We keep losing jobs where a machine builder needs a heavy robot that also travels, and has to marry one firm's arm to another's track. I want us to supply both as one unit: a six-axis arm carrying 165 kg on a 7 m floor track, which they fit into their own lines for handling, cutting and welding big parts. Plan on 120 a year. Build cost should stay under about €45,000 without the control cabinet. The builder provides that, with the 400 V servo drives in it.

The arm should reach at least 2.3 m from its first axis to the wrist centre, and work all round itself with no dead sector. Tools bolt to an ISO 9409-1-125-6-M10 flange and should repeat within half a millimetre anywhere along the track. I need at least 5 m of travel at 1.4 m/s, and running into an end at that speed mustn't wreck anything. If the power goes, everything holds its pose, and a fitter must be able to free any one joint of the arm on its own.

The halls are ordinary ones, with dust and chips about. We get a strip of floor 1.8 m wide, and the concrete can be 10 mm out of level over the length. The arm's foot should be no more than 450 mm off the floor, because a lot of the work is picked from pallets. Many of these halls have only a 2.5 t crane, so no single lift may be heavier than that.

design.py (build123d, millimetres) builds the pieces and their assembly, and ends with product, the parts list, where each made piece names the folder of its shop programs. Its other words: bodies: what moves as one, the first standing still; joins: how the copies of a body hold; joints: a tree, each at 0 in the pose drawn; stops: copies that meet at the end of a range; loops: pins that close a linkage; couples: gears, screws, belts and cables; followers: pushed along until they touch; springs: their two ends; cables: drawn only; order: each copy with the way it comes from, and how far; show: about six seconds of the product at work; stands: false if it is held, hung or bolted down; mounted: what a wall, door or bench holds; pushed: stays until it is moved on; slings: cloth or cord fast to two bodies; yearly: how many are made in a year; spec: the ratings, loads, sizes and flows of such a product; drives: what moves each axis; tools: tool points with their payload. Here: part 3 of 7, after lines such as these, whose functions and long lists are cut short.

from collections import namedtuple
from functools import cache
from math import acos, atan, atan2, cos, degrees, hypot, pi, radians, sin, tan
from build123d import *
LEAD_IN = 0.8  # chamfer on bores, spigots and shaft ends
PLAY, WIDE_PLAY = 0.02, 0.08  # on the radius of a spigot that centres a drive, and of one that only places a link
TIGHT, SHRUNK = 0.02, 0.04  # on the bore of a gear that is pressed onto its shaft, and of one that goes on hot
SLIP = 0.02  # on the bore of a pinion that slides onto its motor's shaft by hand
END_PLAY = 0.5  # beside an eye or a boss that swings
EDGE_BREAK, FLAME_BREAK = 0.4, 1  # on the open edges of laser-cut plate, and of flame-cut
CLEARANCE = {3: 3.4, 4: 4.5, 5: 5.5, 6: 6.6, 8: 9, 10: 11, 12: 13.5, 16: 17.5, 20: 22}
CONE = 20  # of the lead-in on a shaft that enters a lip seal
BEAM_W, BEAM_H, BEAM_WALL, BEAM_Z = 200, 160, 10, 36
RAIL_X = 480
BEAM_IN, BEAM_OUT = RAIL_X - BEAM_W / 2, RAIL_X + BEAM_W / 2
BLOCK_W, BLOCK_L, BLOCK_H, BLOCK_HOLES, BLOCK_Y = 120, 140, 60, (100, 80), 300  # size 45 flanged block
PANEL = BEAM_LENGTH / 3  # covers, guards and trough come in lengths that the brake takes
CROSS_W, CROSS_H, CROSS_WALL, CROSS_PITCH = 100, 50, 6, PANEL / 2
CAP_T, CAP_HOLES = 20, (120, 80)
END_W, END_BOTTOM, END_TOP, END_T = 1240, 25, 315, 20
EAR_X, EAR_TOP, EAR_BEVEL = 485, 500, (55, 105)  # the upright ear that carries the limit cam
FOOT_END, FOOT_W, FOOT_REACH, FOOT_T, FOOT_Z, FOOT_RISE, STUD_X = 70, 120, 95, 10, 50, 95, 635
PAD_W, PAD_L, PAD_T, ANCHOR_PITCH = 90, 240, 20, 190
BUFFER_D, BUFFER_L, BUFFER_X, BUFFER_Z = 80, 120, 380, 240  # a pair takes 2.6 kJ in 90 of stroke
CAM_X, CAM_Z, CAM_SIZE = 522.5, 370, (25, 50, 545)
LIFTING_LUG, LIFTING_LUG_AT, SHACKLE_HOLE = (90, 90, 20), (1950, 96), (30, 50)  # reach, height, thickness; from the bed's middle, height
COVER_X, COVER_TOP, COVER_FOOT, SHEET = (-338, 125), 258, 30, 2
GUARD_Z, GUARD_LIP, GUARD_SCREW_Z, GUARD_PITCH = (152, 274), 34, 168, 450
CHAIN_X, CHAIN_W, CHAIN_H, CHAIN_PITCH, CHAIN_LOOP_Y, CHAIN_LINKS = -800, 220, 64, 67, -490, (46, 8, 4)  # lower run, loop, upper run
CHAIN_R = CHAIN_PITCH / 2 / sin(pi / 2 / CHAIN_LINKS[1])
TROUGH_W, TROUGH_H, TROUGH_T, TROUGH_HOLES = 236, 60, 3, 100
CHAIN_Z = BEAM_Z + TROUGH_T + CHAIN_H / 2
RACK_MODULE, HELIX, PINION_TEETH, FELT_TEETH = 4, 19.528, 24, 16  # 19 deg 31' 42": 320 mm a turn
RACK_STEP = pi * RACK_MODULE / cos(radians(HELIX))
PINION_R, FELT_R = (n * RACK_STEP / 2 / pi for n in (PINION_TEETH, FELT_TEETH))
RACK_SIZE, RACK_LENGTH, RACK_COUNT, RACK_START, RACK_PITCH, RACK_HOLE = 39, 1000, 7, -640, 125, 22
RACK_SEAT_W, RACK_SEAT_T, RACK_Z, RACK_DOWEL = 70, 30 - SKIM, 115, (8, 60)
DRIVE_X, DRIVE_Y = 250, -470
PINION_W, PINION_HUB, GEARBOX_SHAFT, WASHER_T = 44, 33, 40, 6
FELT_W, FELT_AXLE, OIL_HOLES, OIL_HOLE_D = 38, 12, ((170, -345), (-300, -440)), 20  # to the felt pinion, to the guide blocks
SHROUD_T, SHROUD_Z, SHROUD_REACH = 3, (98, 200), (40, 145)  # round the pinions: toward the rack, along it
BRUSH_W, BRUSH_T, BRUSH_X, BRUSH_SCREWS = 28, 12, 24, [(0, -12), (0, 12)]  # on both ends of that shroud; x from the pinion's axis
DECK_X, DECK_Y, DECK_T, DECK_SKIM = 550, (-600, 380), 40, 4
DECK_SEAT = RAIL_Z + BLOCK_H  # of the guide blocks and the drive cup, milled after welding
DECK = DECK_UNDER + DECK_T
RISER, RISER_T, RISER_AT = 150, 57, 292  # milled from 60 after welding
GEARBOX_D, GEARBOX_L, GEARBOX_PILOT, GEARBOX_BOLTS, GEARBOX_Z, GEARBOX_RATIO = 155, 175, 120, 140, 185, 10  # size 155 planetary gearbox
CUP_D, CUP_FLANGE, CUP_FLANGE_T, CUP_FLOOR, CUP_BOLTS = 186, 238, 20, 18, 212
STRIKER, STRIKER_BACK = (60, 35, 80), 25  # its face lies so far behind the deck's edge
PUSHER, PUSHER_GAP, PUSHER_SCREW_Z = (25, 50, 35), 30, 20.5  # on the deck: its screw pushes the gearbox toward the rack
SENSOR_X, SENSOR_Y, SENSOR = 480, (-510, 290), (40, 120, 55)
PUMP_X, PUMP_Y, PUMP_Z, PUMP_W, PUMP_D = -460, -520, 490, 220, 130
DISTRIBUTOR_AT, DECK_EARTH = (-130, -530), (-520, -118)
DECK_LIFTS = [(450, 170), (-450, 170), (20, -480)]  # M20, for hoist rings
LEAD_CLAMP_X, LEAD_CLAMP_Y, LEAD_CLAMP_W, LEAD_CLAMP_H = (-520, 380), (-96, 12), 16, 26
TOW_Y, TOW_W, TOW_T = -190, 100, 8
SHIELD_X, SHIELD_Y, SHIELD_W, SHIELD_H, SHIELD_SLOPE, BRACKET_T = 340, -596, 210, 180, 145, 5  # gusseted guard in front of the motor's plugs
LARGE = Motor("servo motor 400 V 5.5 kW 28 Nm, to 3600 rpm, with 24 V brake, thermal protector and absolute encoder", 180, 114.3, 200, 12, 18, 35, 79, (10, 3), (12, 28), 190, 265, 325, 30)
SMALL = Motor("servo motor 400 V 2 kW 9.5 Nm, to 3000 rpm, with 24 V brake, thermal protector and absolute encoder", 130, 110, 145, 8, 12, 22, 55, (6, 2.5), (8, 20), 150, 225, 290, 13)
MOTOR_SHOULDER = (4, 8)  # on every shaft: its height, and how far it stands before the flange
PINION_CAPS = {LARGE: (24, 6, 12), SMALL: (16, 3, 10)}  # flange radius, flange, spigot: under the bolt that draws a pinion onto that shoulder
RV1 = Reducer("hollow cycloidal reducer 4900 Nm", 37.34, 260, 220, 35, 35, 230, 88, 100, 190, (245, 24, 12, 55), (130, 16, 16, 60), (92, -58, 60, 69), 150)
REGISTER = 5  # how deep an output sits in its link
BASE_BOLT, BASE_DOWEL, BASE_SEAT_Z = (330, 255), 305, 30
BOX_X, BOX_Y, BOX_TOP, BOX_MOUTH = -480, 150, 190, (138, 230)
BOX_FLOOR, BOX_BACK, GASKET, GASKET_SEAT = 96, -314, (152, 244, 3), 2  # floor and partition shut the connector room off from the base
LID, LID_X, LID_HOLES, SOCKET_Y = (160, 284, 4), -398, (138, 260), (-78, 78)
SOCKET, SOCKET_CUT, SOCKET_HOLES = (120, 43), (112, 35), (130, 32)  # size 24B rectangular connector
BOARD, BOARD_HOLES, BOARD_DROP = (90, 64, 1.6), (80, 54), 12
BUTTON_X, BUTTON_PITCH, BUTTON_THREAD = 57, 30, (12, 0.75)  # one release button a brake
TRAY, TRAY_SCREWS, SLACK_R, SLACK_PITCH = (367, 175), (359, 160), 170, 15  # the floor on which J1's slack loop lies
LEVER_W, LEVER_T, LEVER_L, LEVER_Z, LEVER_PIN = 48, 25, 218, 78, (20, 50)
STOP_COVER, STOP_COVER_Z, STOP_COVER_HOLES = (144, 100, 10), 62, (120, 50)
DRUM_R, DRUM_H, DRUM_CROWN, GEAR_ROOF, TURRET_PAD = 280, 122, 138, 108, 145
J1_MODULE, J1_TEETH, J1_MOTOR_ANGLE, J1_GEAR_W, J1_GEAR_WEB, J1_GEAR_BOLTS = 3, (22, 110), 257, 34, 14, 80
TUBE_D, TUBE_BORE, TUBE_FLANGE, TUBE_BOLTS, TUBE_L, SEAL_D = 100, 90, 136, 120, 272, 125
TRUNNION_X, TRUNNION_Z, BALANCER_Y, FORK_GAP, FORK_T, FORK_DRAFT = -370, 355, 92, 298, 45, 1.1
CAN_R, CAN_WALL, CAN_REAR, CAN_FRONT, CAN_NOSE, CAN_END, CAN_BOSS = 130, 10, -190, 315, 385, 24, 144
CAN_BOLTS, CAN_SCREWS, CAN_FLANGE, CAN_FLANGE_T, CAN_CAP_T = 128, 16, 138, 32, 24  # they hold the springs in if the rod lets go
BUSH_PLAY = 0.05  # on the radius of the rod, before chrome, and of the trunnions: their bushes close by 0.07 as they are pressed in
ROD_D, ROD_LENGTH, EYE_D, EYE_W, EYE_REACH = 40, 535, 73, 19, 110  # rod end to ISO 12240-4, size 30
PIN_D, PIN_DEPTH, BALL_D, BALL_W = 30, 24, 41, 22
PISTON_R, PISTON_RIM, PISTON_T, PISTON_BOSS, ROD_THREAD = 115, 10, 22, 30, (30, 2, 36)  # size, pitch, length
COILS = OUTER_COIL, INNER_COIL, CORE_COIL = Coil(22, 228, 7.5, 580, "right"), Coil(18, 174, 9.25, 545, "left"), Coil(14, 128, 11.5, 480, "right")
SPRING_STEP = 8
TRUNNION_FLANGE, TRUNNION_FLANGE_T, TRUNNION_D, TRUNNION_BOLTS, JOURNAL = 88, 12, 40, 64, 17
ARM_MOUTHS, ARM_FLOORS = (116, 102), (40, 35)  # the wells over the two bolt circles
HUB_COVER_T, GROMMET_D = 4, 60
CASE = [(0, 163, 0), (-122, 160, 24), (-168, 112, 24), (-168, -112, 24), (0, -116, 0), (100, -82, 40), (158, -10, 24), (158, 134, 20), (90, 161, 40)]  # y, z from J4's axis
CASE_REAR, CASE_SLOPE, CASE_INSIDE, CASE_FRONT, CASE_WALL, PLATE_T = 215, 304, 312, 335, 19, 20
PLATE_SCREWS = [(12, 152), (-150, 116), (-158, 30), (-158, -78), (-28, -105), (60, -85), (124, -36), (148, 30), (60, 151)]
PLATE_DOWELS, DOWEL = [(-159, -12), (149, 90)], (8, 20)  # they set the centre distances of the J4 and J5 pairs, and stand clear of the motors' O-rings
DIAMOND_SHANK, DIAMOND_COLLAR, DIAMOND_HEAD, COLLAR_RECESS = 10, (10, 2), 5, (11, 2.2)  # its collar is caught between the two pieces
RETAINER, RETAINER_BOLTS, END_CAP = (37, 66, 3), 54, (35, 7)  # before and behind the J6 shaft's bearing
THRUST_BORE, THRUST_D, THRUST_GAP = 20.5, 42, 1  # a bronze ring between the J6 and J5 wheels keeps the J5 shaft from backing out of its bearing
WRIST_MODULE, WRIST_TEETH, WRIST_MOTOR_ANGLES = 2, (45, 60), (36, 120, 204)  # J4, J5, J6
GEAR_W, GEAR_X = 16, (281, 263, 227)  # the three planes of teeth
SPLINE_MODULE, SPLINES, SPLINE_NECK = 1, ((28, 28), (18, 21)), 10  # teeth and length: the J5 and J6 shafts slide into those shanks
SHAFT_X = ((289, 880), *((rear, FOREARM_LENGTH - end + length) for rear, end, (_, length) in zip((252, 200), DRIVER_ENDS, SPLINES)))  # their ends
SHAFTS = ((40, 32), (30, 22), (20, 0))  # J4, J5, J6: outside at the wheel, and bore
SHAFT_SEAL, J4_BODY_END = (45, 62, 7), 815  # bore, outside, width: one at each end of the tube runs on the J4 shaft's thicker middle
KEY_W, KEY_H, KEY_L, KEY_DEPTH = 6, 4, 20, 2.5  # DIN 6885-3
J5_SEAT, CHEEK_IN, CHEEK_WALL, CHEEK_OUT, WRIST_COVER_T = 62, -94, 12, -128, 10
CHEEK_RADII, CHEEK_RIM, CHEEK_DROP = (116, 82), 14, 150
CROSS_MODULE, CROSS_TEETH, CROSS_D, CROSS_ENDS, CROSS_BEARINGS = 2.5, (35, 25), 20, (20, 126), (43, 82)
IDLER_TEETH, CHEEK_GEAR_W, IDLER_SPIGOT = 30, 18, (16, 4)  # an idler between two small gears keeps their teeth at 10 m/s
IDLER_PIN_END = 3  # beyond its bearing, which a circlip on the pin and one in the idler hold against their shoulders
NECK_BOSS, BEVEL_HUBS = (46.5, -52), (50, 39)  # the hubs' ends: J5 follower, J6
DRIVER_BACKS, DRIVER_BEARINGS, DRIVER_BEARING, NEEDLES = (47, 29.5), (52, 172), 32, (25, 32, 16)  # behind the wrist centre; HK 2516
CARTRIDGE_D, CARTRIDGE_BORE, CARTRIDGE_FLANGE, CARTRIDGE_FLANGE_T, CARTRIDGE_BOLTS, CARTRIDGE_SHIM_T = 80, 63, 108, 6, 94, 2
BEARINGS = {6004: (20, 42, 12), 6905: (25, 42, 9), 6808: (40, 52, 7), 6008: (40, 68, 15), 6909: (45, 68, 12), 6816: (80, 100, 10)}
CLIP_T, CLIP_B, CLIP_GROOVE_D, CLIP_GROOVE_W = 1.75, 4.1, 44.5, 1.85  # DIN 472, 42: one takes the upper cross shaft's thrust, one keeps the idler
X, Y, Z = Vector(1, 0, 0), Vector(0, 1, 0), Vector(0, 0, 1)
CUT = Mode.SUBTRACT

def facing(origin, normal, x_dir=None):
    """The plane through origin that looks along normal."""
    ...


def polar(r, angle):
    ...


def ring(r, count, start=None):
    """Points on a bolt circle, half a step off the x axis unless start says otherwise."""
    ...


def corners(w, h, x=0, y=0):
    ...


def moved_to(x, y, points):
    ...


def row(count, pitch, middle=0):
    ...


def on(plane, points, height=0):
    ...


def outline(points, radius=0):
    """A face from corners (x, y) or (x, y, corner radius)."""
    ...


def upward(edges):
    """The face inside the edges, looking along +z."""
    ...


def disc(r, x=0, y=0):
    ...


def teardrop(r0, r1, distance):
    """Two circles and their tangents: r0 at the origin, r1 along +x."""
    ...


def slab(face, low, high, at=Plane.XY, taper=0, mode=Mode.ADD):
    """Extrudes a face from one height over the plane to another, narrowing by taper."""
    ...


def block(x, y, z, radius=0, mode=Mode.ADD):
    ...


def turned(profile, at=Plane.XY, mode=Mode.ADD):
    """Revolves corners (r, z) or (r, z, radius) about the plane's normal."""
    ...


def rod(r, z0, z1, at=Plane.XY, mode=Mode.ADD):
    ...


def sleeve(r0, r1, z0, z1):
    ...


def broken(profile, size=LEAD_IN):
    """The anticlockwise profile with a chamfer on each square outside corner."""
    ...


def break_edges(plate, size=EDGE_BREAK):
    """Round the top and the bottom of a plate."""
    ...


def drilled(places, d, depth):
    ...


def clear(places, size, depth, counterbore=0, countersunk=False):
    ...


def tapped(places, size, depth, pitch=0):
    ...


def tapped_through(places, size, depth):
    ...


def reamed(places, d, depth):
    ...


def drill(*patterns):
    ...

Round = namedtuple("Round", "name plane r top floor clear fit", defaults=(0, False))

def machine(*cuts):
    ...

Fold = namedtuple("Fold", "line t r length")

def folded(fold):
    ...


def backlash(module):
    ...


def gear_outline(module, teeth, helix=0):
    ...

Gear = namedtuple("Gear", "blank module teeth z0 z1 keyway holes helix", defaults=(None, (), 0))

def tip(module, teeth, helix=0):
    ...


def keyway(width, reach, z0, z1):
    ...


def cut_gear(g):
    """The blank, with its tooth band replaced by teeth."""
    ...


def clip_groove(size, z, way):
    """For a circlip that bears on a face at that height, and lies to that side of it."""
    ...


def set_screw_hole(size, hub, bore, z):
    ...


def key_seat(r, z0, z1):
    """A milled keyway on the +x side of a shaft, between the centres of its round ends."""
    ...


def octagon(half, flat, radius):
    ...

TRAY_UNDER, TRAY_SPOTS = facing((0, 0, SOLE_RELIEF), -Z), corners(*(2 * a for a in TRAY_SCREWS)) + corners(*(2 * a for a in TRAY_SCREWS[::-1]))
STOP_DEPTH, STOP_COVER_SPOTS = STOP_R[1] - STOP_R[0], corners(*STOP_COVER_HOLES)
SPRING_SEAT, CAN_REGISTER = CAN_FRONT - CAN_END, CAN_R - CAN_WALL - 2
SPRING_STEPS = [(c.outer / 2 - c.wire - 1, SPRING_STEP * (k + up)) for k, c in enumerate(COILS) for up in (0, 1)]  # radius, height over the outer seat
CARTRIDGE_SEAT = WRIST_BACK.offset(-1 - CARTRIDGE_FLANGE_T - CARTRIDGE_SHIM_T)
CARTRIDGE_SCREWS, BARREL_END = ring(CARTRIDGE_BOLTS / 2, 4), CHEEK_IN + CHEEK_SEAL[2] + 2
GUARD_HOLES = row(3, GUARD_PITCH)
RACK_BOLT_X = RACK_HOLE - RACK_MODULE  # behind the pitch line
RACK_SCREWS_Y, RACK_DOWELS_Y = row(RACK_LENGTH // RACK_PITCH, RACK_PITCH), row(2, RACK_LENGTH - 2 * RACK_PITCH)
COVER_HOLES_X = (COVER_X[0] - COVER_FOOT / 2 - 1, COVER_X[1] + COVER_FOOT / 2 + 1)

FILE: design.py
def channel(width, height, t, r, length):
    """A U of that outside width, standing on z = 0."""
    x = width / 2 - t / 2
    return Fold([(-x, height), (-x, t / 2), (x, t / 2), (x, height)], t, r, length)


FOOT_FOLD = channel(FOOT_W, FOOT_RISE, FOOT_T, 12, FOOT_REACH)
FOOT_STUD_Y = STUD_X - BEAM_OUT - FOOT_REACH / 2


def make_foot():
    out = FOOT_REACH / 2
    with BuildPart() as p:
        folded(FOOT_FOLD)
        slab(outline([(out, 48), (out, FOOT_RISE), (20 - out, FOOT_RISE)]), -FOOT_W, FOOT_W, Plane.YZ, mode=CUT)
        slab(disc(CLEARANCE[20] / 2, 0, FOOT_STUD_Y), 0, FOOT_T, mode=CUT)
    return p.part


def make_lifting_lug():
    (reach, height, thickness), (hole, at) = LIFTING_LUG, SHACKLE_HOLE
    with BuildPart() as p:
        slab(outline([(0, -height / 2, 0), (reach, -height / 2, 35), (reach, height / 2, 35), (0, height / 2, 0)]), 0, thickness)
        slab(disc(hole / 2, at), 0, thickness, mode=CUT)
    return p.part


PAD_HOLES = [tapped_through(on(Plane.XY, [(0, 0)], PAD_T), 20, PAD_T)]


def make_foot_pad():
    with BuildPart() as p:
        slab(outline(corners(PAD_W, PAD_L), 10), 0, PAD_T)
        for y in row(2, ANCHOR_PITCH):
            slab(disc(CLEARANCE[20] / 2, 0, y), 0, PAD_T, mode=CUT)  # for M20 floor anchors
        drill(*PAD_HOLES)
    return p.part


RACK_TOP = Plane((RACK_BOLT_X, RACK_LENGTH / 2, RACK_SIZE / 2))
RACK_FIXING = clear(on(RACK_TOP, [(0, y) for y in RACK_SCREWS_Y]), 10, RACK_SIZE, 11)
RACK_PINS = reamed(on(RACK_TOP, [(0, y) for y in RACK_DOWELS_Y]), RACK_DOWEL[0], RACK_SIZE + 1)


def make_rack():
    """x = 0 is the pitch line, and the teeth point to -x."""
    half, lean, slope = RACK_SIZE / 2, tan(radians(HELIX)), tan(radians(20)) / cos(radians(HELIX))
    gap = lambda x: RACK_STEP / 4 + backlash(RACK_MODULE) / 2 - slope * x
    crest, root = -RACK_MODULE, 1.25 * RACK_MODULE
    teeth = [(x, RACK_STEP * k + way * gap(x) - half * lean) for k in range(-2, round(RACK_LENGTH / RACK_STEP) + 3) for x,
             way in ((crest, -1), (root, -1), (root, 1), (crest, 1))]
    section = outline(teeth + [(crest + RACK_SIZE, teeth[k][1]) for k in (-1, 0)])
    with BuildPart() as p:
        add(Solid.extrude(section.moved(Pos(0, 0, -half)), (0, RACK_SIZE * lean, RACK_SIZE)))
        block((-RACK_SIZE, RACK_SIZE), (0, RACK_LENGTH), (-RACK_SIZE, RACK_SIZE), mode=Mode.INTERSECT)
        drill(RACK_FIXING, RACK_PINS)
    return p.part


def end_plate_holes(hand):
    """For the beam caps and buffers; for the cam."""
    caps = [p for x in (-RAIL_X, RAIL_X) for p in corners(*CAP_HOLES, x, BEAM_Z + BEAM_H / 2)]
    spots = (caps, [(x, BUFFER_Z) for x in (-BUFFER_X, BUFFER_X)], [(hand * CAM_X, z) for z in row(2, CAM_SIZE[1] / 2, CAM_Z)])
    return [clear(on(Plane.XY, points, END_T), size, END_T, countersunk=True) for points, size in zip(spots, (12, 12, 10))]


def end_plate_outline(hand):
    edge = END_W / 2
    points = [(-edge, END_BOTTOM), (edge, END_BOTTOM), (edge, EAR_TOP - EAR_BEVEL[1]), (edge - EAR_BEVEL[0], EAR_TOP), (EAR_X, EAR_TOP), (EAR_X, END_TOP), (-edge, END_TOP)]
    return outline([(hand * x, z) for x, z in points], 6)


def make_near_end_plate():
    with BuildPart() as p:
        slab(end_plate_outline(1), 0, END_T)
        break_edges(p)
        drill(*end_plate_holes(1))
    return p.part


def make_far_end_plate():
    with BuildPart() as p:
        add(mirror(make_near_end_plate(), Plane.YZ, mode=Mode.PRIVATE))
    return p.part


CAM_HOLES = [tapped(on(facing((0, 0, 0), -Z), [(0, y) for y in row(2, CAM_SIZE[1] / 2)]), 10, 23)]


def make_limit_cam():
    with BuildPart() as p:
        slab(outline(corners(*CAM_SIZE[:2])), 0, CAM_SIZE[2])
        drill(*CAM_HOLES)
    return p.part


def punched(*patterns):
    """Plain holes through a sheet."""
    for h in patterns:
        add([Solid.make_cylinder(h.d / 2, h.depth).moved(place * Pos(0, 0, -h.depth)) for place in h.places], mode=CUT)


GUARD_FOLD = Fold([(SHEET / 2, GUARD_Z[0]), (SHEET / 2, GUARD_Z[1] - SHEET / 2), (SHEET / 2 - GUARD_LIP, GUARD_Z[1] - SHEET / 2)], SHEET, SHEET, PANEL - 2)
GUARD_FIXING = clear([facing((SHEET, y, GUARD_SCREW_Z), X).location for y in GUARD_HOLES], 6, SHEET)


def make_side_guard():
    with BuildPart() as p:
        folded(GUARD_FOLD)
        punched(GUARD_FIXING)
    return p.part


COVER_Z = BEAM_Z + CROSS_H
COVER_LINE = list(zip([COVER_X[0] - COVER_FOOT, COVER_X[0], COVER_X[0], COVER_X[1], COVER_X[1], COVER_X[1] + COVER_FOOT],
                      [SHEET / 2] * 2 + [COVER_TOP - COVER_Z] * 2 + [SHEET / 2] * 2))
COVER_FOLD = Fold(COVER_LINE, SHEET, SHEET, PANEL - 2)
COVER_FIXING = clear(on(Plane.XY, [(x, y) for x in COVER_HOLES_X for y in row(2, CROSS_PITCH)], SHEET), 6, SHEET)


def make_bed_cover():
    with BuildPart() as p:
        folded(COVER_FOLD)
        punched(COVER_FIXING)
    return p.part


TROUGH_FOLD = channel(TROUGH_W, TROUGH_H, TROUGH_T, TROUGH_T, PANEL - 2)
TROUGH_FIXING = clear(on(Plane.XY, [(x, y) for y in row(2, CROSS_PITCH) for x in row(2, TROUGH_HOLES)], TROUGH_T), 6, TROUGH_T)


def make_chain_trough():
    with BuildPart() as p:
        folded(TROUGH_FOLD)
        punched(TROUGH_FIXING)
    return p.part


# ================================================================ Carriage
CHAIN_SEAT = CHAIN_Z + 2 * CHAIN_R - CHAIN_H / 2  # the underside of the upper run
TOW_Z = CHAIN_SEAT - DECK - TOW_T / 2
TOW_FOLD = Fold([(80, TOW_T / 2), (-12, TOW_T / 2), (-12, TOW_Z), (CHAIN_X + DECK_X - 80, TOW_Z)], TOW_T, 10, TOW_W)
TOW_FIXING = clear(on(Plane.XY, [(50, y) for y in row(2, 60)], TOW_T), 8, TOW_T)
TOW_THREADS = tapped_through(on(Plane.XY, [(x, 0) for x in row(2, TROUGH_HOLES, CHAIN_X + DECK_X)], TOW_Z + TOW_T / 2), 6, TOW_T)


def tow_blank():
    with BuildPart() as p:
        folded(TOW_FOLD)
        punched(TOW_FIXING)
    return p.part


def make_tow_bracket():
    with BuildPart() as p:
        add(tow_blank())
        drill(TOW_THREADS)
    return p.part


def angle_bracket(height, foot, length):
    return Fold([(BRACKET_T / 2, height), (BRACKET_T / 2, BRACKET_T / 2), (foot, BRACKET_T / 2)], BRACKET_T, BRACKET_T, length)


PUMP_PLATE_T, PUMP_SCREWS = 14, row(2, 140)
PUMP_FOLD = angle_bracket(PUMP_Z - DECK + 8, 50, 180)
PUMP_FOOT = clear(on(Plane.XY, [(30, y) for y in PUMP_SCREWS], BRACKET_T), 8, BRACKET_T)
PUMP_FIXING = clear([facing((BRACKET_T, y, PUMP_Z - DECK - PUMP_PLATE_T / 2), X).location for y in PUMP_SCREWS], 6, BRACKET_T)


def make_pump_bracket():
    with BuildPart() as p:
        folded(PUMP_FOLD)
        punched(PUMP_FOOT, PUMP_FIXING)
    return p.part


SHIELD_FOLD = angle_bracket(SHIELD_H, 34, SHIELD_W)
SHIELD_FOOT = clear(on(Plane.XY, [(23, y) for y in row(2, 150)], BRACKET_T), 8, BRACKET_T)


def make_plug_shield():
    edge = SHIELD_W / 2
    with BuildPart() as p:
        folded(SHIELD_FOLD)
        slab(outline([(edge, SHIELD_H - SHIELD_SLOPE), (edge, SHIELD_H), (edge - SHIELD_SLOPE, SHIELD_H)]), 0, BRACKET_T, Plane.YZ, mode=CUT)
        punched(SHIELD_FOOT)
    return p.part


TOW_AT = Pos(-DECK_X, TOW_Y, DECK)
PUMP_BRACKET_AT, SHIELD_AT = (Pos(x, y, DECK) * Rot(0, 0, 90) for x, y in ((PUMP_X, PUMP_Y + PUMP_D / 2), (SHIELD_X, SHIELD_Y)))
SENSORS_AT, DISTRIBUTOR_PLACE = [Pos(SENSOR_X, y, DECK) for y in SENSOR_Y], Pos(*DISTRIBUTOR_AT, DECK)
SENSOR_FIXING = clear(on(Plane.XY, [(0, y) for y in row(2, SENSOR[1] - 16)], 8), 5, 8)
DISTRIBUTOR_FIXING = clear(on(Plane.XY, [(x, 0) for x in row(2, 84)], 22), 5, 22)
BLOCKS = corners(2 * RAIL_X, 2 * BLOCK_Y)
CUP_SCREWS = [polar(CUP_BOLTS / 2, a) for a in (15, 165, 195, 345)]  # beside the gearbox, in reach from above
LEAD_CLAMPS_AT = [Pos(x, 0, DECK) for x in LEAD_CLAMP_X]
LEAD_CLAMP_FIXING = clear(on(Plane.XY, [(0, LEAD_CLAMP_Y[0] + 9), (0, LEAD_CLAMP_Y[1] - 9)], LEAD_CLAMP_H), 5, LEAD_CLAMP_H)


def under(places, fixing):
    """Where the holes of things that stand on the deck meet it."""
    return [Pos(*tuple((place * p).position)[:2], DECK_T) for place in places for p in fixing.places]


DECK_BLOCK_HOLES = clear(on(Plane.XY, [p for x, y in BLOCKS for p in corners(*BLOCK_HOLES, x, y)], DECK_T), 12, DECK_T)
CUP_FIXING = drilled(on(Plane.XY, moved_to(DRIVE_X, DRIVE_Y, CUP_SCREWS), DECK_T), 16, DECK_T + 1)  # 2 each way, to set the mesh
# The blocks' seats: on the rack's side their inner edge is the shoulder that lines up the carriage; on the other it stands 5 clear
BLOCK_SEATS = [(sorted((x + x / RAIL_X * 80, x - x / RAIL_X * (BLOCK_W / 2 + 5 * (x < 0)))), (y - BLOCK_L / 2 - 8, y + BLOCK_L / 2 + 8)) for x, y in BLOCKS]
CUP_SEAT = Round("drive cup seat", facing((DRIVE_X, DRIVE_Y, 0), -Z), CUP_FLANGE / 2 + 3, 0, -DECK_SKIM, GEARBOX_D / 2 + 6)
DECK_OIL_HOLES = drilled(on(Plane.XY, OIL_HOLES, DECK_T), OIL_HOLE_D, DECK_T + 1)
DECK_HOLES = [
    DECK_BLOCK_HOLES, CUP_FIXING, DECK_OIL_HOLES, tapped_through(on(Plane.XY, DECK_LIFTS, DECK_T), 20, DECK_T),
    tapped(under([TOW_AT], TOW_FIXING) + under([PUMP_BRACKET_AT], PUMP_FOOT) + under([SHIELD_AT], SHIELD_FOOT) + [Pos(*DECK_EARTH, DECK_T)], 8, 16),
    tapped(under(SENSORS_AT, SENSOR_FIXING) + under([DISTRIBUTOR_PLACE], DISTRIBUTOR_FIXING) + under(LEAD_CLAMPS_AT, LEAD_CLAMP_FIXING), 5, 12),
]


DECK_OUTLINE = outline(corners(2 * DECK_X, DECK_Y[1] - DECK_Y[0], 0, sum(DECK_Y) / 2), 20)


def deck_plate():
    with BuildPart() as p:
        slab(DECK_OUTLINE, 0, DECK_T)
        slab(disc(GEARBOX_D / 2 + 7.5, DRIVE_X, DRIVE_Y), 0, DECK_T, mode=CUT)
    return p.part


def make_deck():
    with BuildPart() as p:
        add(deck_plate())
        break_edges(p, FLAME_BREAK)
        for x, y in BLOCK_SEATS:
            block(x, y, (0, DECK_SKIM), 4, CUT)
        machine(CUP_SEAT)
        drill(*DECK_HOLES)
    return p.part


RISER_HOLES = [
    tapped(on(Plane.XY, moved_to(-RISER_AT, -RISER_AT, (BASE_BOLT, BASE_BOLT[::-1])), RISER_T), 20, 35),
    reamed(on(Plane.XY, [(BASE_DOWEL - RISER_AT,) * 2], RISER_T), 16, RISER_T + 1),
]


def make_riser():
    with BuildPart() as p:
        slab(outline(corners(RISER, RISER), 12), 0, RISER_T)
        drill(*RISER_HOLES)
    return p.part


def make_striker():
    with BuildPart() as p:
        slab(outline(corners(*STRIKER[:2])), 0, STRIKER[2])
    return p.part


PUSHER_HOLES = [tapped_through([facing((-PUSHER[0] / 2, 0, PUSHER_SCREW_Z), -X).location], 10, PUSHER[0])]


def make_pusher_block():
    with BuildPart() as p:
        slab(outline(corners(*PUSHER[:2])), 0, PUSHER[2])
        drill(*PUSHER_HOLES)
    return p.part


CUP_TOP = DECK_SEAT - GEARBOX_Z  # from the gearbox's face
CUP = broken([(GEARBOX_PILOT / 2, -CUP_FLOOR), (CUP_D / 2, -CUP_FLOOR), (CUP_D / 2, CUP_TOP - CUP_FLANGE_T), (CUP_FLANGE / 2, CUP_TOP - CUP_FLANGE_T),
              (CUP_FLANGE / 2, CUP_TOP),
              (GEARBOX_D / 2 + 3, CUP_TOP), (GEARBOX_D / 2 + 3, 0), (GEARBOX_PILOT / 2, 0)])
CUP_THREADS = tapped_through(on(Plane.XY, CUP_SCREWS, CUP_TOP), 12, CUP_FLANGE_T)
GEARBOX_FIXING = clear(on(facing((0, 0, -CUP_FLOOR), -Z), ring(GEARBOX_BOLTS / 2, 4)), 10, CUP_FLOOR)
FELT_THREAD = tapped([facing((0, PINION_R + FELT_R, -CUP_FLOOR), -Z).location], 8, 12)
SHROUD_THREADS = tapped([facing(way * (CUP_D / 2) - Z * (CUP_FLOOR / 2), way).location for way in (-X, -Y)], 6, 11)


def make_drive_cup():
    with BuildPart() as p:
        turned(CUP)
        drill(CUP_THREADS, GEARBOX_FIXING, FELT_THREAD, SHROUD_THREADS)
    return p.part


SHROUD_R, SHROUD_MIDDLE = (CUP_D + SHROUD_T) / 2, sum(SHROUD_Z) / 2
SHROUD_FOLD = Fold([(SHROUD_REACH[0], SHROUD_R), (-SHROUD_R, SHROUD_R), (-SHROUD_R, -SHROUD_REACH[1]), (SHROUD_REACH[0], -SHROUD_REACH[1])], SHROUD_T, SHROUD_T,
                   SHROUD_Z[1] - SHROUD_Z[0])
SHROUD_FIXING = clear([facing(way * (CUP_D / 2 + SHROUD_T) + Y * (GEARBOX_Z - CUP_FLOOR / 2 - SHROUD_MIDDLE), way).location for way in (-X, Z)], 6, SHROUD_T)
BRUSH_SEATS = [facing((BRUSH_X, RACK_Z + RACK_SIZE / 2 - SHROUD_MIDDLE, z), Z * way).location
               for z, way in ((SHROUD_R + SHROUD_T / 2, 1), (-SHROUD_REACH[1] - SHROUD_T / 2, -1))]
BRUSH_THREADS = tapped_through([seat * Pos(x, y) for seat in BRUSH_SEATS for x, y in BRUSH_SCREWS], 4, SHROUD_T)
BRUSH_FIXING = clear(on(Plane.XY, BRUSH_SCREWS, BRUSH_T), 4, BRUSH_T)


def make_pinion_guard():
    with BuildPart() as p:
        folded(SHROUD_FOLD)
        punched(SHROUD_FIXING)
        drill(BRUSH_THREADS)
    return p.part

def make_rack_brush():
    """z runs from the guard, and x toward the rack. The bristles are drawn only to the tips of the teeth; they reach 9 further, to the floor of the gaps."""
    with BuildPart() as p:
        slab(outline(corners(BRUSH_W, RACK_SIZE)), 0, BRUSH_T)
        block((BRUSH_W / 2 - 1, PINION_R - RACK_MODULE - BRUSH_X - 0.2), row(2, RACK_SIZE), (2, BRUSH_T - 2))
        punched(BRUSH_FIXING)
    return p.part


def blank(bore, hub, outer, teeth, ends):
    """A wheel's profile: teeth from, to; the hub's ends."""
    low = [(bore, ends[0]), (hub, ends[0]), (hub, teeth[0])] if ends[0] < teeth[0] else [(bore, teeth[0])]
    high = [(hub, teeth[1]), (hub, ends[1]), (bore, ends[1])] if ends[1] > teeth[1] else [(bore, teeth[1])]
    return [*low, (outer, teeth[0]), (outer, teeth[1]), *high]


def eased(profile):
    """Lead-ins on the bore and the hub; the tips of the teeth stay square."""
    outer = max(r for r, _ in profile)
    return [(r, z) if r < outer - 1 else (outer, min((q[1] for q in profile if q[0] == outer), key=lambda h: abs(h - z))) for r,
            z in broken(profile, 0.5) if not outer - 1 <= r < outer]


def wheel(module, teeth, bore, hub, band, ends, key=None, holes=(), helix=0):
    return Gear(eased(blank(bore, hub, tip(module, teeth, helix), band, ends)), module, teeth, *band, key, holes, helix)


# Shrunk on, H6/s6: friction alone holds 750 Nm against the drive's 450, and the key only backs it up
TRACK_PINION = wheel(RACK_MODULE, PINION_TEETH, (GEARBOX_SHAFT - SHRUNK) / 2, 32, (-PINION_W / 2, PINION_W / 2), (0, PINION_HUB),
                     (12, GEARBOX_SHAFT / 2 + 3.3), helix=HELIX)


def make_track_pinion():
    with BuildPart() as p:
        cut_gear(TRACK_PINION)
    return p.part


PINION_WASHER = broken(sleeve(CLEARANCE[12] / 2, 27, 0, WASHER_T), 0.5)


def make_pinion_washer():
    with BuildPart() as p:
        turned(PINION_WASHER)
    return p.part


RACK_MID = RACK_Z + RACK_SIZE / 2


# ================================================================ Base and turret fittings
BUTTONS = [(x, y) for x in (-BUTTON_X, BUTTON_X) for y in row(3, BUTTON_PITCH)]
LID_FIXING = clear(on(Plane.XY, corners(*LID_HOLES), LID[2]), 6, LID[2])
LID_DRILLED = [tapped_through(on(Plane.XY, [p for y in SOCKET_Y for p in corners(*SOCKET_HOLES, 0, y)], LID[2]), 4, LID[2]),
               drilled(on(Plane.XY, corners(*BOARD_HOLES), LID[2]), 4.2, LID[2] + 1), drilled(on(Plane.XY, BUTTONS, LID[2]), BUTTON_THREAD[0] + 0.5, LID[2] + 1)]


def make_base_lid():
    with BuildPart() as p:
        slab(outline(corners(*LID[:2]), 12), 0, LID[2])
        for y in SOCKET_Y:
            slab(outline(corners(*SOCKET_CUT, 0, y), 3), 0, LID[2], mode=CUT)
        punched(LID_FIXING)
        drill(*LID_DRILLED)
    return p.part


def make_lid_gasket():
    with BuildPart() as p:
        slab(outline(corners(GASKET[0] - 0.4, GASKET[1] - 0.4), 12), 0, GASKET[2])
        slab(outline(corners(*BOX_MOUTH), 12), 0, GASKET[2], mode=CUT)
    return p.part


TRAY_FIXING = clear(on(Plane.XY, TRAY_SPOTS, SHEET), 6, SHEET)


def make_cable_tray():
    with BuildPart() as p:
        slab(octagon(*TRAY, 10), 0, SHEET)
        punched(TRAY_FIXING)
    return p.part


LEVER_EYE = drilled([Pos(0, 0, LEVER_T)], LEVER_PIN[0] + 0.5, LEVER_T + 1)


def make_stop_lever():
    half = LEVER_W / 2
    with BuildPart() as p:
        slab(upward([Edge.make_three_point_arc((half, 0), (0, half), (-half, 0)),
                     *Wire.make_polygon([(-half, 0), (-half, -LEVER_L), (half, -LEVER_L), (half, 0)], close=False).edges()]), 0, LEVER_T)
        drill(LEVER_EYE)
    return p.part


STOP_COVER_FIXING = clear(on(Plane.XY, STOP_COVER_SPOTS, STOP_COVER[2]), 10, STOP_COVER[2])
STOP_COVER_EYE = drilled([Pos(0, 0, STOP_COVER[2])], LEVER_PIN[0] + 0.5, STOP_COVER[2] + 1)


def make_stop_cover():
    with BuildPart() as p:
        slab(outline(corners(*STOP_COVER[:2], 0, STOP_COVER_Z - LEVER_Z), 8), 0, STOP_COVER[2])
        drill(STOP_COVER_FIXING, STOP_COVER_EYE)
    return p.part


BOARD_FIXING = drilled(on(Plane.XY, corners(*BOARD_HOLES), BOARD[2]), 3.2, BOARD[2])


def make_brake_board():
    with BuildPart() as p:
        slab(outline(corners(*BOARD[:2])), 0, BOARD[2])
        punched(BOARD_FIXING)
    return p.part


def motor_pinion(motor, module, teeth, hub, band):
    """z runs from the motor's flange. It slides on over the key, so that no force goes through the motor's bearings. Its cap stops short of the shaft's end,
    and the centre bolt clamps it to the shoulder: friction there holds 130 Nm on J1 and 38 on the wrist, against peaks of 66 and 24."""
    front = max(band[1], motor.shaft_length + PINION_CAPS[motor][2] + 1)
    return wheel(module, teeth, (motor.shaft + SLIP) / 2, hub, band, (MOTOR_SHOULDER[1], front), (motor.key[0], motor.shaft / 2 + motor.key[1] + 0.3))


def cap_fixing(motor):
    _, flange, spigot = PINION_CAPS[motor]
    return clear([Pos(0, 0, flange)], motor.centre[0], flange + spigot, motor.centre[0] + 0.5)


def pinion_cap(motor):
    """z runs from the pinion's front face."""
    (outer, flange, spigot), holes = PINION_CAPS[motor], cap_fixing(motor)
    bore, (seat, depth), inside = holes.d / 2, holes.counterbore, motor.shaft / 2 - WIDE_PLAY
    return broken([(bore, -spigot), (inside, -spigot), (inside, 0), (outer, 0), (outer, flange), (seat / 2, flange), (seat / 2, flange - depth),
                   (bore, flange - depth)], 0.5)


def make_j1_pinion_cap():
    with BuildPart() as p:
        turned(pinion_cap(LARGE))
    return p.part


def make_wrist_pinion_cap():
    with BuildPart() as p:
        turned(pinion_cap(SMALL))
    return p.part


J1_GEAR_Z = -RV1.input[1] - 3  # its teeth begin here, over the turret's underside
J1_PINION = motor_pinion(LARGE, J1_MODULE, J1_TEETH[0], 28, (TURRET_PAD - J1_GEAR_Z - J1_GEAR_W - 2, TURRET_PAD - J1_GEAR_Z + 2))
J1_TIP = tip(J1_MODULE, J1_TEETH[1])
CENTRE_GEAR_FIXING = clear(on(Plane.XY, ring(J1_GEAR_BOLTS, 6), 3 + J1_GEAR_WEB), 8, J1_GEAR_WEB)
CENTRE_GEAR = Gear(eased([(TUBE_D / 2 + 5, 3), (RV1.input[0], 3), (RV1.input[0], 0), (J1_TIP, 0), (J1_TIP, J1_GEAR_W), (J1_TIP - 20, J1_GEAR_W),
                          (J1_TIP - 24, 3 + J1_GEAR_WEB), (TUBE_D / 2 + 5, 3 + J1_GEAR_WEB)]),
                   J1_MODULE, J1_TEETH[1], 0, J1_GEAR_W, None, [CENTRE_GEAR_FIXING])


def make_j1_pinion():
    with BuildPart() as p:
        cut_gear(J1_PINION)
    return p.part


def make_j1_centre_gear():
    with BuildPart() as p:
        cut_gear(CENTRE_GEAR)
    return p.part


TUBE_CONE = 2.5 / tan(radians(CONE))
GUIDE_TUBE = broken([(TUBE_BORE / 2, -TUBE_L), (TUBE_D / 2 - PLAY - 2.5, -TUBE_L), (TUBE_D / 2 - PLAY, TUBE_CONE - TUBE_L), (TUBE_D / 2 - PLAY, 0),
                     (TUBE_FLANGE / 2, 0), (TUBE_FLANGE / 2, 8), (TUBE_BORE / 2, 8)])
GUIDE_TUBE_FIXING = clear(on(Plane.XY, ring(TUBE_BOLTS / 2, 4), 8), 6, 8)


def make_guide_tube():
    with BuildPart() as p:
        turned(GUIDE_TUBE)
        drill(GUIDE_TUBE_FIXING)
    return p.part


# ================================================================ Balancer, inside
CAN_CAP = broken([(0, -4), (CAN_REGISTER - WIDE_PLAY, -4), (CAN_REGISTER - WIDE_PLAY, 0), (CAN_FLANGE, 0), (CAN_FLANGE, CAN_CAP_T - 8),
                  (CAN_FLANGE - 8, CAN_CAP_T), (0, CAN_CAP_T)])
CAN_CAP_FIXING = clear(on(Plane.XY, ring(CAN_BOLTS, CAN_SCREWS), CAN_CAP_T), 10, CAN_CAP_T, 11)
CAN_CAP_VENT = tapped_through(on(Plane.XY, [(0, 0)], CAN_CAP_T), 16, CAN_CAP_T + 4)  # also for the jack screw that takes the springs off the rod's pin


def make_balancer_cap():
    with BuildPart() as p:
        turned(CAN_CAP)
        drill(CAN_CAP_FIXING, CAN_CAP_VENT)
    return p.part


PISTON = broken([(0, -PISTON_T), (40, -PISTON_T), (PISTON_R, -PISTON_RIM), (PISTON_R, 0), *SPRING_STEPS, (32, SPRING_STEPS[-1][1]), (32, PISTON_BOSS), (0, PISTON_BOSS)])
PISTON_THREAD = tapped([Pos(0, 0, PISTON_BOSS)], ROD_THREAD[0], PISTON_T + PISTON_BOSS + 5, ROD_THREAD[1])


def make_spring_piston():
    with BuildPart() as p:
        turned(PISTON)
        drill(PISTON_THREAD)
    return p.part


def threaded_end(size, pitch, length):
    """From the shoulder at z = 0: relief, thread, chamfer."""
    r, core = size / 2, size / 2 - 0.75 * pitch
    return [(core, 0), (core, 2.5 * pitch), (r, 2.5 * pitch), (r, length - 0.75 * pitch), (core, length), (0, length)]


ROD_R = ROD_D / 2 - BUSH_PLAY
ROD_END = [(ROD_R, -1), (ROD_R - 1, 0), *threaded_end(*ROD_THREAD)]
PULL_ROD = [(r, -z) for r, z in ROD_END[::-1]] + [(r, ROD_LENGTH + z) for r, z in ROD_END]


def make_pull_rod():
    with BuildPart() as p:
        turned(PULL_ROD)
    return p.part


def fitted_length(coil):
    return SPRING_SEAT - PISTON_X - 2 * SPRING_STEP * COILS.index(coil)


def make_spring(coil):
    with BuildPart() as p:
        turned(sleeve(coil.outer / 2 - coil.wire, coil.outer / 2, 0, fitted_length(coil)))
    return p.part


TRUNNION_SHOULDER = CAN_BOSS + END_PLAY - (FORK_GAP / 2 + FORK_T + 2)
TRUNNION_PIN = broken([(0, TRUNNION_SHOULDER - JOURNAL), (PIN_D / 2 - BUSH_PLAY, TRUNNION_SHOULDER - JOURNAL), (PIN_D / 2 - BUSH_PLAY, TRUNNION_SHOULDER),
                       (TRUNNION_D / 2 - PLAY, TRUNNION_SHOULDER),
                       (TRUNNION_D / 2 - PLAY, 0), (TRUNNION_FLANGE / 2, 0), (TRUNNION_FLANGE / 2, TRUNNION_FLANGE_T), (0, TRUNNION_FLANGE_T)])
TRUNNION_FIXING = clear(on(Plane.XY, ring(TRUNNION_BOLTS / 2, 4), TRUNNION_FLANGE_T), 8, TRUNNION_FLANGE_T)


def make_trunnion_pin():
    with BuildPart() as p:
        turned(TRUNNION_PIN)
        drill(TRUNNION_FIXING)
    return p.part


PIN_HEAD = (BALL_W, BALL_W + 6)  # the pin stops 2 short of its bore's floor, so its screw clamps the ball
ROD_PIN = broken([(CLEARANCE[16] / 2, 2 - PIN_DEPTH), (PIN_D / 2 - PLAY, 2 - PIN_DEPTH), (PIN_D / 2 - PLAY, PIN_HEAD[0]), (22, PIN_HEAD[0]), (22, PIN_HEAD[1]),
                  (CLEARANCE[16] / 2, PIN_HEAD[1])])


def make_rod_pin():
    with BuildPart() as p:
        turned(ROD_PIN)
    return p.part


# ================================================================ Lower arm covers
HUB_FIXING = [clear(on(Plane.XY, ring(mouth + 9, 6), HUB_COVER_T), 6, HUB_COVER_T) for mouth in ARM_MOUTHS]


def hub_cover(k):
    with BuildPart() as p:
        rod(ARM_MOUTHS[k] + 17, 0, HUB_COVER_T)
        rod(GROMMET_D / 2, 0, HUB_COVER_T, mode=CUT)
        punched(HUB_FIXING[k])
    return p.part


def make_shoulder_cover():
    return hub_cover(0)


def make_elbow_cover():
    return hub_cover(1)


# ================================================================ Wrist drive in the elbow: z along J4
MOTOR_FACE = CASE_REAR - PLATE_T
WRIST_MOTORS = [polar(WRIST_MODULE * sum(WRIST_TEETH) / 2, a) for a in WRIST_MOTOR_ANGLES]
PLATE_OUT = facing((0, 0, 0), -Z)
PLATE_CUTS = [
    *(Round("motor bore", facing((y, z, 0), -Z), SMALL.pilot / 2, 0, -5, 0, True) for y, z in WRIST_MOTORS),
    *(Round("pinion way", Plane((y, z, PLATE_T)), SMALL.pilot / 2 - 4, 0, 4.5 - PLATE_T) for y, z in WRIST_MOTORS),
    Round("bearing seat", Plane.XY.offset(PLATE_T), BEARINGS[6004][1] / 2, 0, -BEARINGS[6004][2], 0, True),
    Round("end cap bore", PLATE_OUT, END_CAP[0] / 2, 0, BEARINGS[6004][2] - PLATE_T - 1, 0, True),
]
PLATE_RECESS = Round("recess for the diamond pin's collar", Plane((*PLATE_DOWELS[1], PLATE_T)), COLLAR_RECESS[0] / 2, 0, -COLLAR_RECESS[1])
PLATE_FIXING = clear(on(PLATE_OUT, [(y, -z) for y, z in PLATE_SCREWS]), 8, PLATE_T, 9)
RETAINER_SCREWS = ring(RETAINER_BOLTS / 2, 3, 55)
PLATE_HOLES = [
    PLATE_FIXING, reamed(on(PLATE_OUT, [(y, -z) for y, z in PLATE_DOWELS]), DOWEL[0], PLATE_T + 1), tapped(on(Plane.XY, RETAINER_SCREWS, PLATE_T), 4, 11),
    tapped([p for y, z in WRIST_MOTORS for p in on(facing((y, z, 0), -Z), ring(SMALL.bolts / 2, 4))], SMALL.bolt, 15)._replace(depth=17.2),
]


def make_motor_plate():
    with BuildPart() as p:
        slab(outline(CASE), 0, PLATE_T)
        machine(*PLATE_CUTS, PLATE_RECESS)
        drill(*PLATE_HOLES)
    return p.part


RETAINER_FIXING = clear(on(Plane.XY, RETAINER_SCREWS, RETAINER[2]), 4, RETAINER[2], countersunk=True)


def make_bearing_retainer():
    with BuildPart() as p:
        turned(sleeve(RETAINER[0] / 2, RETAINER[1] / 2, 0, RETAINER[2]))
        drill(RETAINER_FIXING)
    return p.part


WRIST_PINIONS = [motor_pinion(SMALL, WRIST_MODULE, WRIST_TEETH[0], 18, (x - MOTOR_FACE, x - MOTOR_FACE + GEAR_W)) for x in GEAR_X]


def shaft_wheel(k, bore, rear, front, screw=None):
    """rear and front: its profile from the bore out to the teeth, and back in."""
    outer, holes = tip(WRIST_MODULE, WRIST_TEETH[1]), [set_screw_hole(6, bore + 7, bore, screw)] if screw else []
    return Gear(eased([*rear, (outer, 0), (outer, GEAR_W), *front]), WRIST_MODULE, WRIST_TEETH[1], 0, GEAR_W, (KEY_W, SHAFTS[k][0] / 2 + KEY_H - KEY_DEPTH + 0.2), holes)


# The J4 wheel is pressed on, and clamps its shaft's bearing. A 6808 in its back carries the J5 wheel. The motor plate's bearing lies between the J6 wheel and a circlip.
J4_BORE, J4_HUB, J4_POCKET = (SHAFTS[0][0] - TIGHT) / 2, CASE_FRONT - REGISTER - BEARINGS[6008][2] - GEAR_X[0], (BEARINGS[6808][1] / 2, BEARINGS[6808][2])
J5_BORE, J5_JOURNAL, J6_BORE = SHAFTS[1][0] / 2, (BEARINGS[6808][0] / 2, GEAR_X[0] - GEAR_X[1]), SHAFTS[2][0] / 2
J4_WHEEL = shaft_wheel(0, J4_BORE, [(J4_BORE, J4_POCKET[1] + 1), (23, J4_POCKET[1] + 1), (23, J4_POCKET[1]), J4_POCKET, (J4_POCKET[0], 0)],
                       [(27, GEAR_W), (27, J4_HUB - 2), (24, J4_HUB - 2), (24, J4_HUB), (J4_BORE, J4_HUB)])
J5_WHEEL = shaft_wheel(1, J5_BORE, [(J5_BORE, -11), (J5_BORE + 7, -11), (J5_BORE + 7, 0)],
                       [(21.7, GEAR_W), (21.7, J5_JOURNAL[1]), J5_JOURNAL, *((r, J5_JOURNAL[1] + BEARINGS[6808][2]) for r in (J5_JOURNAL[0], J5_BORE))], -5.5)
J6_WHEEL = shaft_wheel(2, J6_BORE, [(J6_BORE, -12), (13.3, -12), (13.3, -10.5), (J6_BORE + 7, -10.5), (J6_BORE + 7, 0)], [(J6_BORE, GEAR_W)], -5.25)
CROSS_GEARS = [wheel(CROSS_MODULE, n, (CROSS_D - TIGHT) / 2, 16, (0, CHEEK_GEAR_W), (0, 31), (KEY_W, CROSS_D / 2 + KEY_H - KEY_DEPTH + 0.2)) for n in CROSS_TEETH]
IDLER_X, IDLER_SEAT, IDLER_TIP = CROSS_MODULE * (CROSS_TEETH[0] + IDLER_TEETH) / 2, (BEARINGS[6004][1] / 2, 2), tip(CROSS_MODULE, IDLER_TEETH)
IDLER_CLIP = IDLER_SEAT[1] + BEARINGS[6004][2]
IDLER = Gear(eased([(17, 0), (IDLER_TIP, 0), (IDLER_TIP, CHEEK_GEAR_W), (IDLER_SEAT[0], CHEEK_GEAR_W), IDLER_SEAT, (17, IDLER_SEAT[1])]),
             CROSS_MODULE, IDLER_TEETH, 0, CHEEK_GEAR_W)


def gear(g):
    with BuildPart() as p:
        cut_gear(g)
    return p.part


def make_j4_pinion():
    return gear(WRIST_PINIONS[0])


def make_j5_pinion():
    return gear(WRIST_PINIONS[1])


def make_j6_pinion():
    return gear(WRIST_PINIONS[2])


def make_j4_wheel():
    return gear(J4_WHEEL)


def make_j5_wheel():
    return gear(J5_WHEEL)


def make_j6_wheel():
    return gear(J6_WHEEL)


THRUST_RING = broken(sleeve(THRUST_BORE / 2, THRUST_D / 2, 0, SHAFT_X[1][0] - GEAR_X[2] - GEAR_W - THRUST_GAP), 0.5)


def make_thrust_ring():
    with BuildPart() as p:
        turned(THRUST_RING)
    return p.part


def make_upper_cheek_gear():
    return gear(CROSS_GEARS[0])


def make_lower_cheek_gear():
    return gear(CROSS_GEARS[1])


def make_cheek_idler():
    with BuildPart() as p:
        cut_gear(IDLER)
        rod(CLIP_GROOVE_D / 2, IDLER_CLIP, IDLER_CLIP + CLIP_GROOVE_W, mode=CUT)
    return p.part


PIN_TOP = CROSS_ENDS[1] + CHEEK_IN - IDLER_SEAT[1] - CHEEK_WALL  # from the cheek's floor
PIN_COLLAR, PIN_END = PIN_TOP - BEARINGS[6004][2], PIN_TOP + IDLER_PIN_END
IDLER_PIN = broken([(0, -IDLER_SPIGOT[1] + 0.5), (IDLER_SPIGOT[0] / 2 - PLAY, -IDLER_SPIGOT[1] + 0.5), (IDLER_SPIGOT[0] / 2 - PLAY, 0), (13, 0), (13, PIN_COLLAR),
                    (CROSS_D / 2, PIN_COLLAR), (CROSS_D / 2, PIN_END), (0, PIN_END)], 0.5)
IDLER_THREAD = tapped_through([facing((0, 0, 0.5 - IDLER_SPIGOT[1]), -Z).location], 8, PIN_END + IDLER_SPIGOT[1])


def make_idler_pin():
    with BuildPart() as p:
        turned(IDLER_PIN)
        clip_groove(CROSS_D, PIN_TOP, 1)
        drill(IDLER_THREAD)
    return p.part


# A shaft: its profile, its radius at the keys, where each key begins, the teeth and length of a spline on its far end, and where a circlip bears.
Shaft = namedtuple("Shaft", "profile r keys spline clip", defaults=(None, 0))
SHAFT_L = [front - rear for rear, front in SHAFT_X]
J4_R, J4_BODY_R, J4_SHOULDER, J4_CONE = SHAFTS[0][0] / 2, SHAFT_SEAL[0] / 2, CASE_FRONT - REGISTER - SHAFT_X[0][0], J4_BODY_END - SHAFT_X[0][0]
J4_SHAFT = Shaft(broken([(SHAFTS[0][1] / 2, 0), (J4_R, 0), (J4_R, J4_SHOULDER), (J4_BODY_R, J4_SHOULDER), (J4_BODY_R, J4_CONE),
                         (J4_R, J4_CONE + (J4_BODY_R - J4_R) / tan(radians(CONE))), (J4_R, SHAFT_L[0]), (SHAFTS[0][1] / 2, SHAFT_L[0])]),
                 J4_R, (3, SHAFT_L[0] - KEY_L - 2))


def splined_shaft(k, key):
    (size, bore), (teeth, length), end = SHAFTS[k], SPLINES[k - 1], SHAFT_L[k]
    outer, neck = tip(SPLINE_MODULE, teeth), end - length - SPLINE_NECK
    root = outer - 2.25 * SPLINE_MODULE - 0.3
    lead_in = [(bore / 2 + 0.5, end), (bore / 2, end - 0.5)] if bore else [(0, end)]
    return Shaft([(bore / 2, 0), (size / 2 - LEAD_IN, 0), (size / 2, LEAD_IN), (size / 2, neck), (root, neck), (root, end - length), (outer, end - length),
                  (outer, end - 1), (outer - 1, end), *lead_in], size / 2, (key,), (teeth, length))


J6_BEARING = CASE_REAR - BEARINGS[6004][2] - SHAFT_X[2][0]
WRIST_SHAFTS = [J4_SHAFT, splined_shaft(1, 4), splined_shaft(2, J6_BEARING + 18)._replace(clip=J6_BEARING)]
CROSS_R, CROSS_L = CROSS_D / 2, CROSS_ENDS[1] - CROSS_ENDS[0]
CROSS_COLLAR = (CROSS_ENDS[1] - CROSS_BEARINGS[1], CROSS_ENDS[1] - CROSS_BEARINGS[0] - BEARINGS[6004][2])
CROSS_SHAFT = Shaft(broken([(0, 0), (CROSS_R, 0), (CROSS_R, CROSS_COLLAR[0]), (12.5, CROSS_COLLAR[0]), (12.5, CROSS_COLLAR[1]), (CROSS_R, CROSS_COLLAR[1]),
                            (CROSS_R, CROSS_L), (0, CROSS_L)]), CROSS_D / 2, (4, CROSS_L - KEY_L - 2))


def key_seats(s):
    return [(z + KEY_W / 2, z + KEY_L - KEY_W / 2) for z in s.keys]


def shaft(s):
    with BuildPart() as p:
        turned(s.profile)
        if s.spline:
            (teeth, length), end = s.spline, max(z for _, z in s.profile)
            slab(Face(Wire.make_circle(s.r + 1), [gear_outline(SPLINE_MODULE, teeth).outer_wire()]), end - length, end, mode=CUT)
        if s.clip:
            clip_groove(round(2 * s.r), s.clip, -1)
        for ends in key_seats(s):
            key_seat(s.r, *ends)
    return p.part


def make_j4_shaft():
    return shaft(WRIST_SHAFTS[0])


def make_j5_shaft():
    return shaft(WRIST_SHAFTS[1])


def make_j6_shaft():
    return shaft(WRIST_SHAFTS[2])


def make_cross_shaft():
    return shaft(CROSS_SHAFT)


CARTRIDGE_Z, CARTRIDGE_R, CARTRIDGE_SEAT_R = CARTRIDGE_SHIM_T - CARTRIDGE_SEAT.origin.X, CARTRIDGE_D / 2 - PLAY, BEARINGS[6909][1] / 2  # z: its flange
CARTRIDGE_END, FRONT_SHOULDER = CARTRIDGE_Z + CARTRIDGE_FLANGE_T, DRIVER_BEARINGS[0] + BEARINGS[6909][2]
CARTRIDGE = broken([(CARTRIDGE_SEAT_R, DRIVER_BEARINGS[0]), (CARTRIDGE_R, DRIVER_BEARINGS[0]), (CARTRIDGE_R, CARTRIDGE_Z), (CARTRIDGE_FLANGE / 2, CARTRIDGE_Z),
                    (CARTRIDGE_FLANGE / 2, CARTRIDGE_END), (CARTRIDGE_SEAT_R, CARTRIDGE_END), (CARTRIDGE_SEAT_R, DRIVER_BEARINGS[1]),
                    (CARTRIDGE_BORE / 2, DRIVER_BEARINGS[1]), (CARTRIDGE_BORE / 2, FRONT_SHOULDER), (CARTRIDGE_SEAT_R, FRONT_SHOULDER)], 0.5)
CARTRIDGE_FIXING = clear(on(Plane.XY, CARTRIDGE_SCREWS, CARTRIDGE_END), 5, CARTRIDGE_FLANGE_T, countersunk=True)


def make_mitre_cartridge():
    with BuildPart() as p:
        turned(CARTRIDGE)
        drill(CARTRIDGE_FIXING)
    return p.part


# A shim under the cartridge's flange, or behind a mitre gear, is ground to set the mesh.
DRIVER_SHIM = sleeve(BEARINGS[6905][0] / 2 + 0.1, 15, 0, DRIVER_BEARING - DRIVER_BACKS[1])
SHIM_T = CROSS_BEARINGS[0] - BEVEL_HUBS[1]


def make_cartridge_shim():
    with BuildPart() as p:
        turned(sleeve(CARTRIDGE_D / 2 + 0.2, CARTRIDGE_FLANGE / 2, 0, CARTRIDGE_SHIM_T))
        punched(clear(on(Plane.XY, CARTRIDGE_SCREWS, CARTRIDGE_SHIM_T), 5, CARTRIDGE_SHIM_T))
    return p.part


def make_driver_shim():
    with BuildPart() as p:
        turned(DRIVER_SHIM)
    return p.part


def make_mitre_shim():
    with BuildPart() as p:
        turned(sleeve(CROSS_R + 0.2, 13.4, 0, SHIM_T))
        keyway(KEY_W + 0.6, 14, 0, SHIM_T)
    return p.part


# ================================================================ Cheeks of the head: x runs from J5 toward the flange, z outward
def cheek_outline(inset=0, radii=CHEEK_RADII):
    return teardrop(radii[0] - inset, radii[1] - inset, CHEEK_DROP)
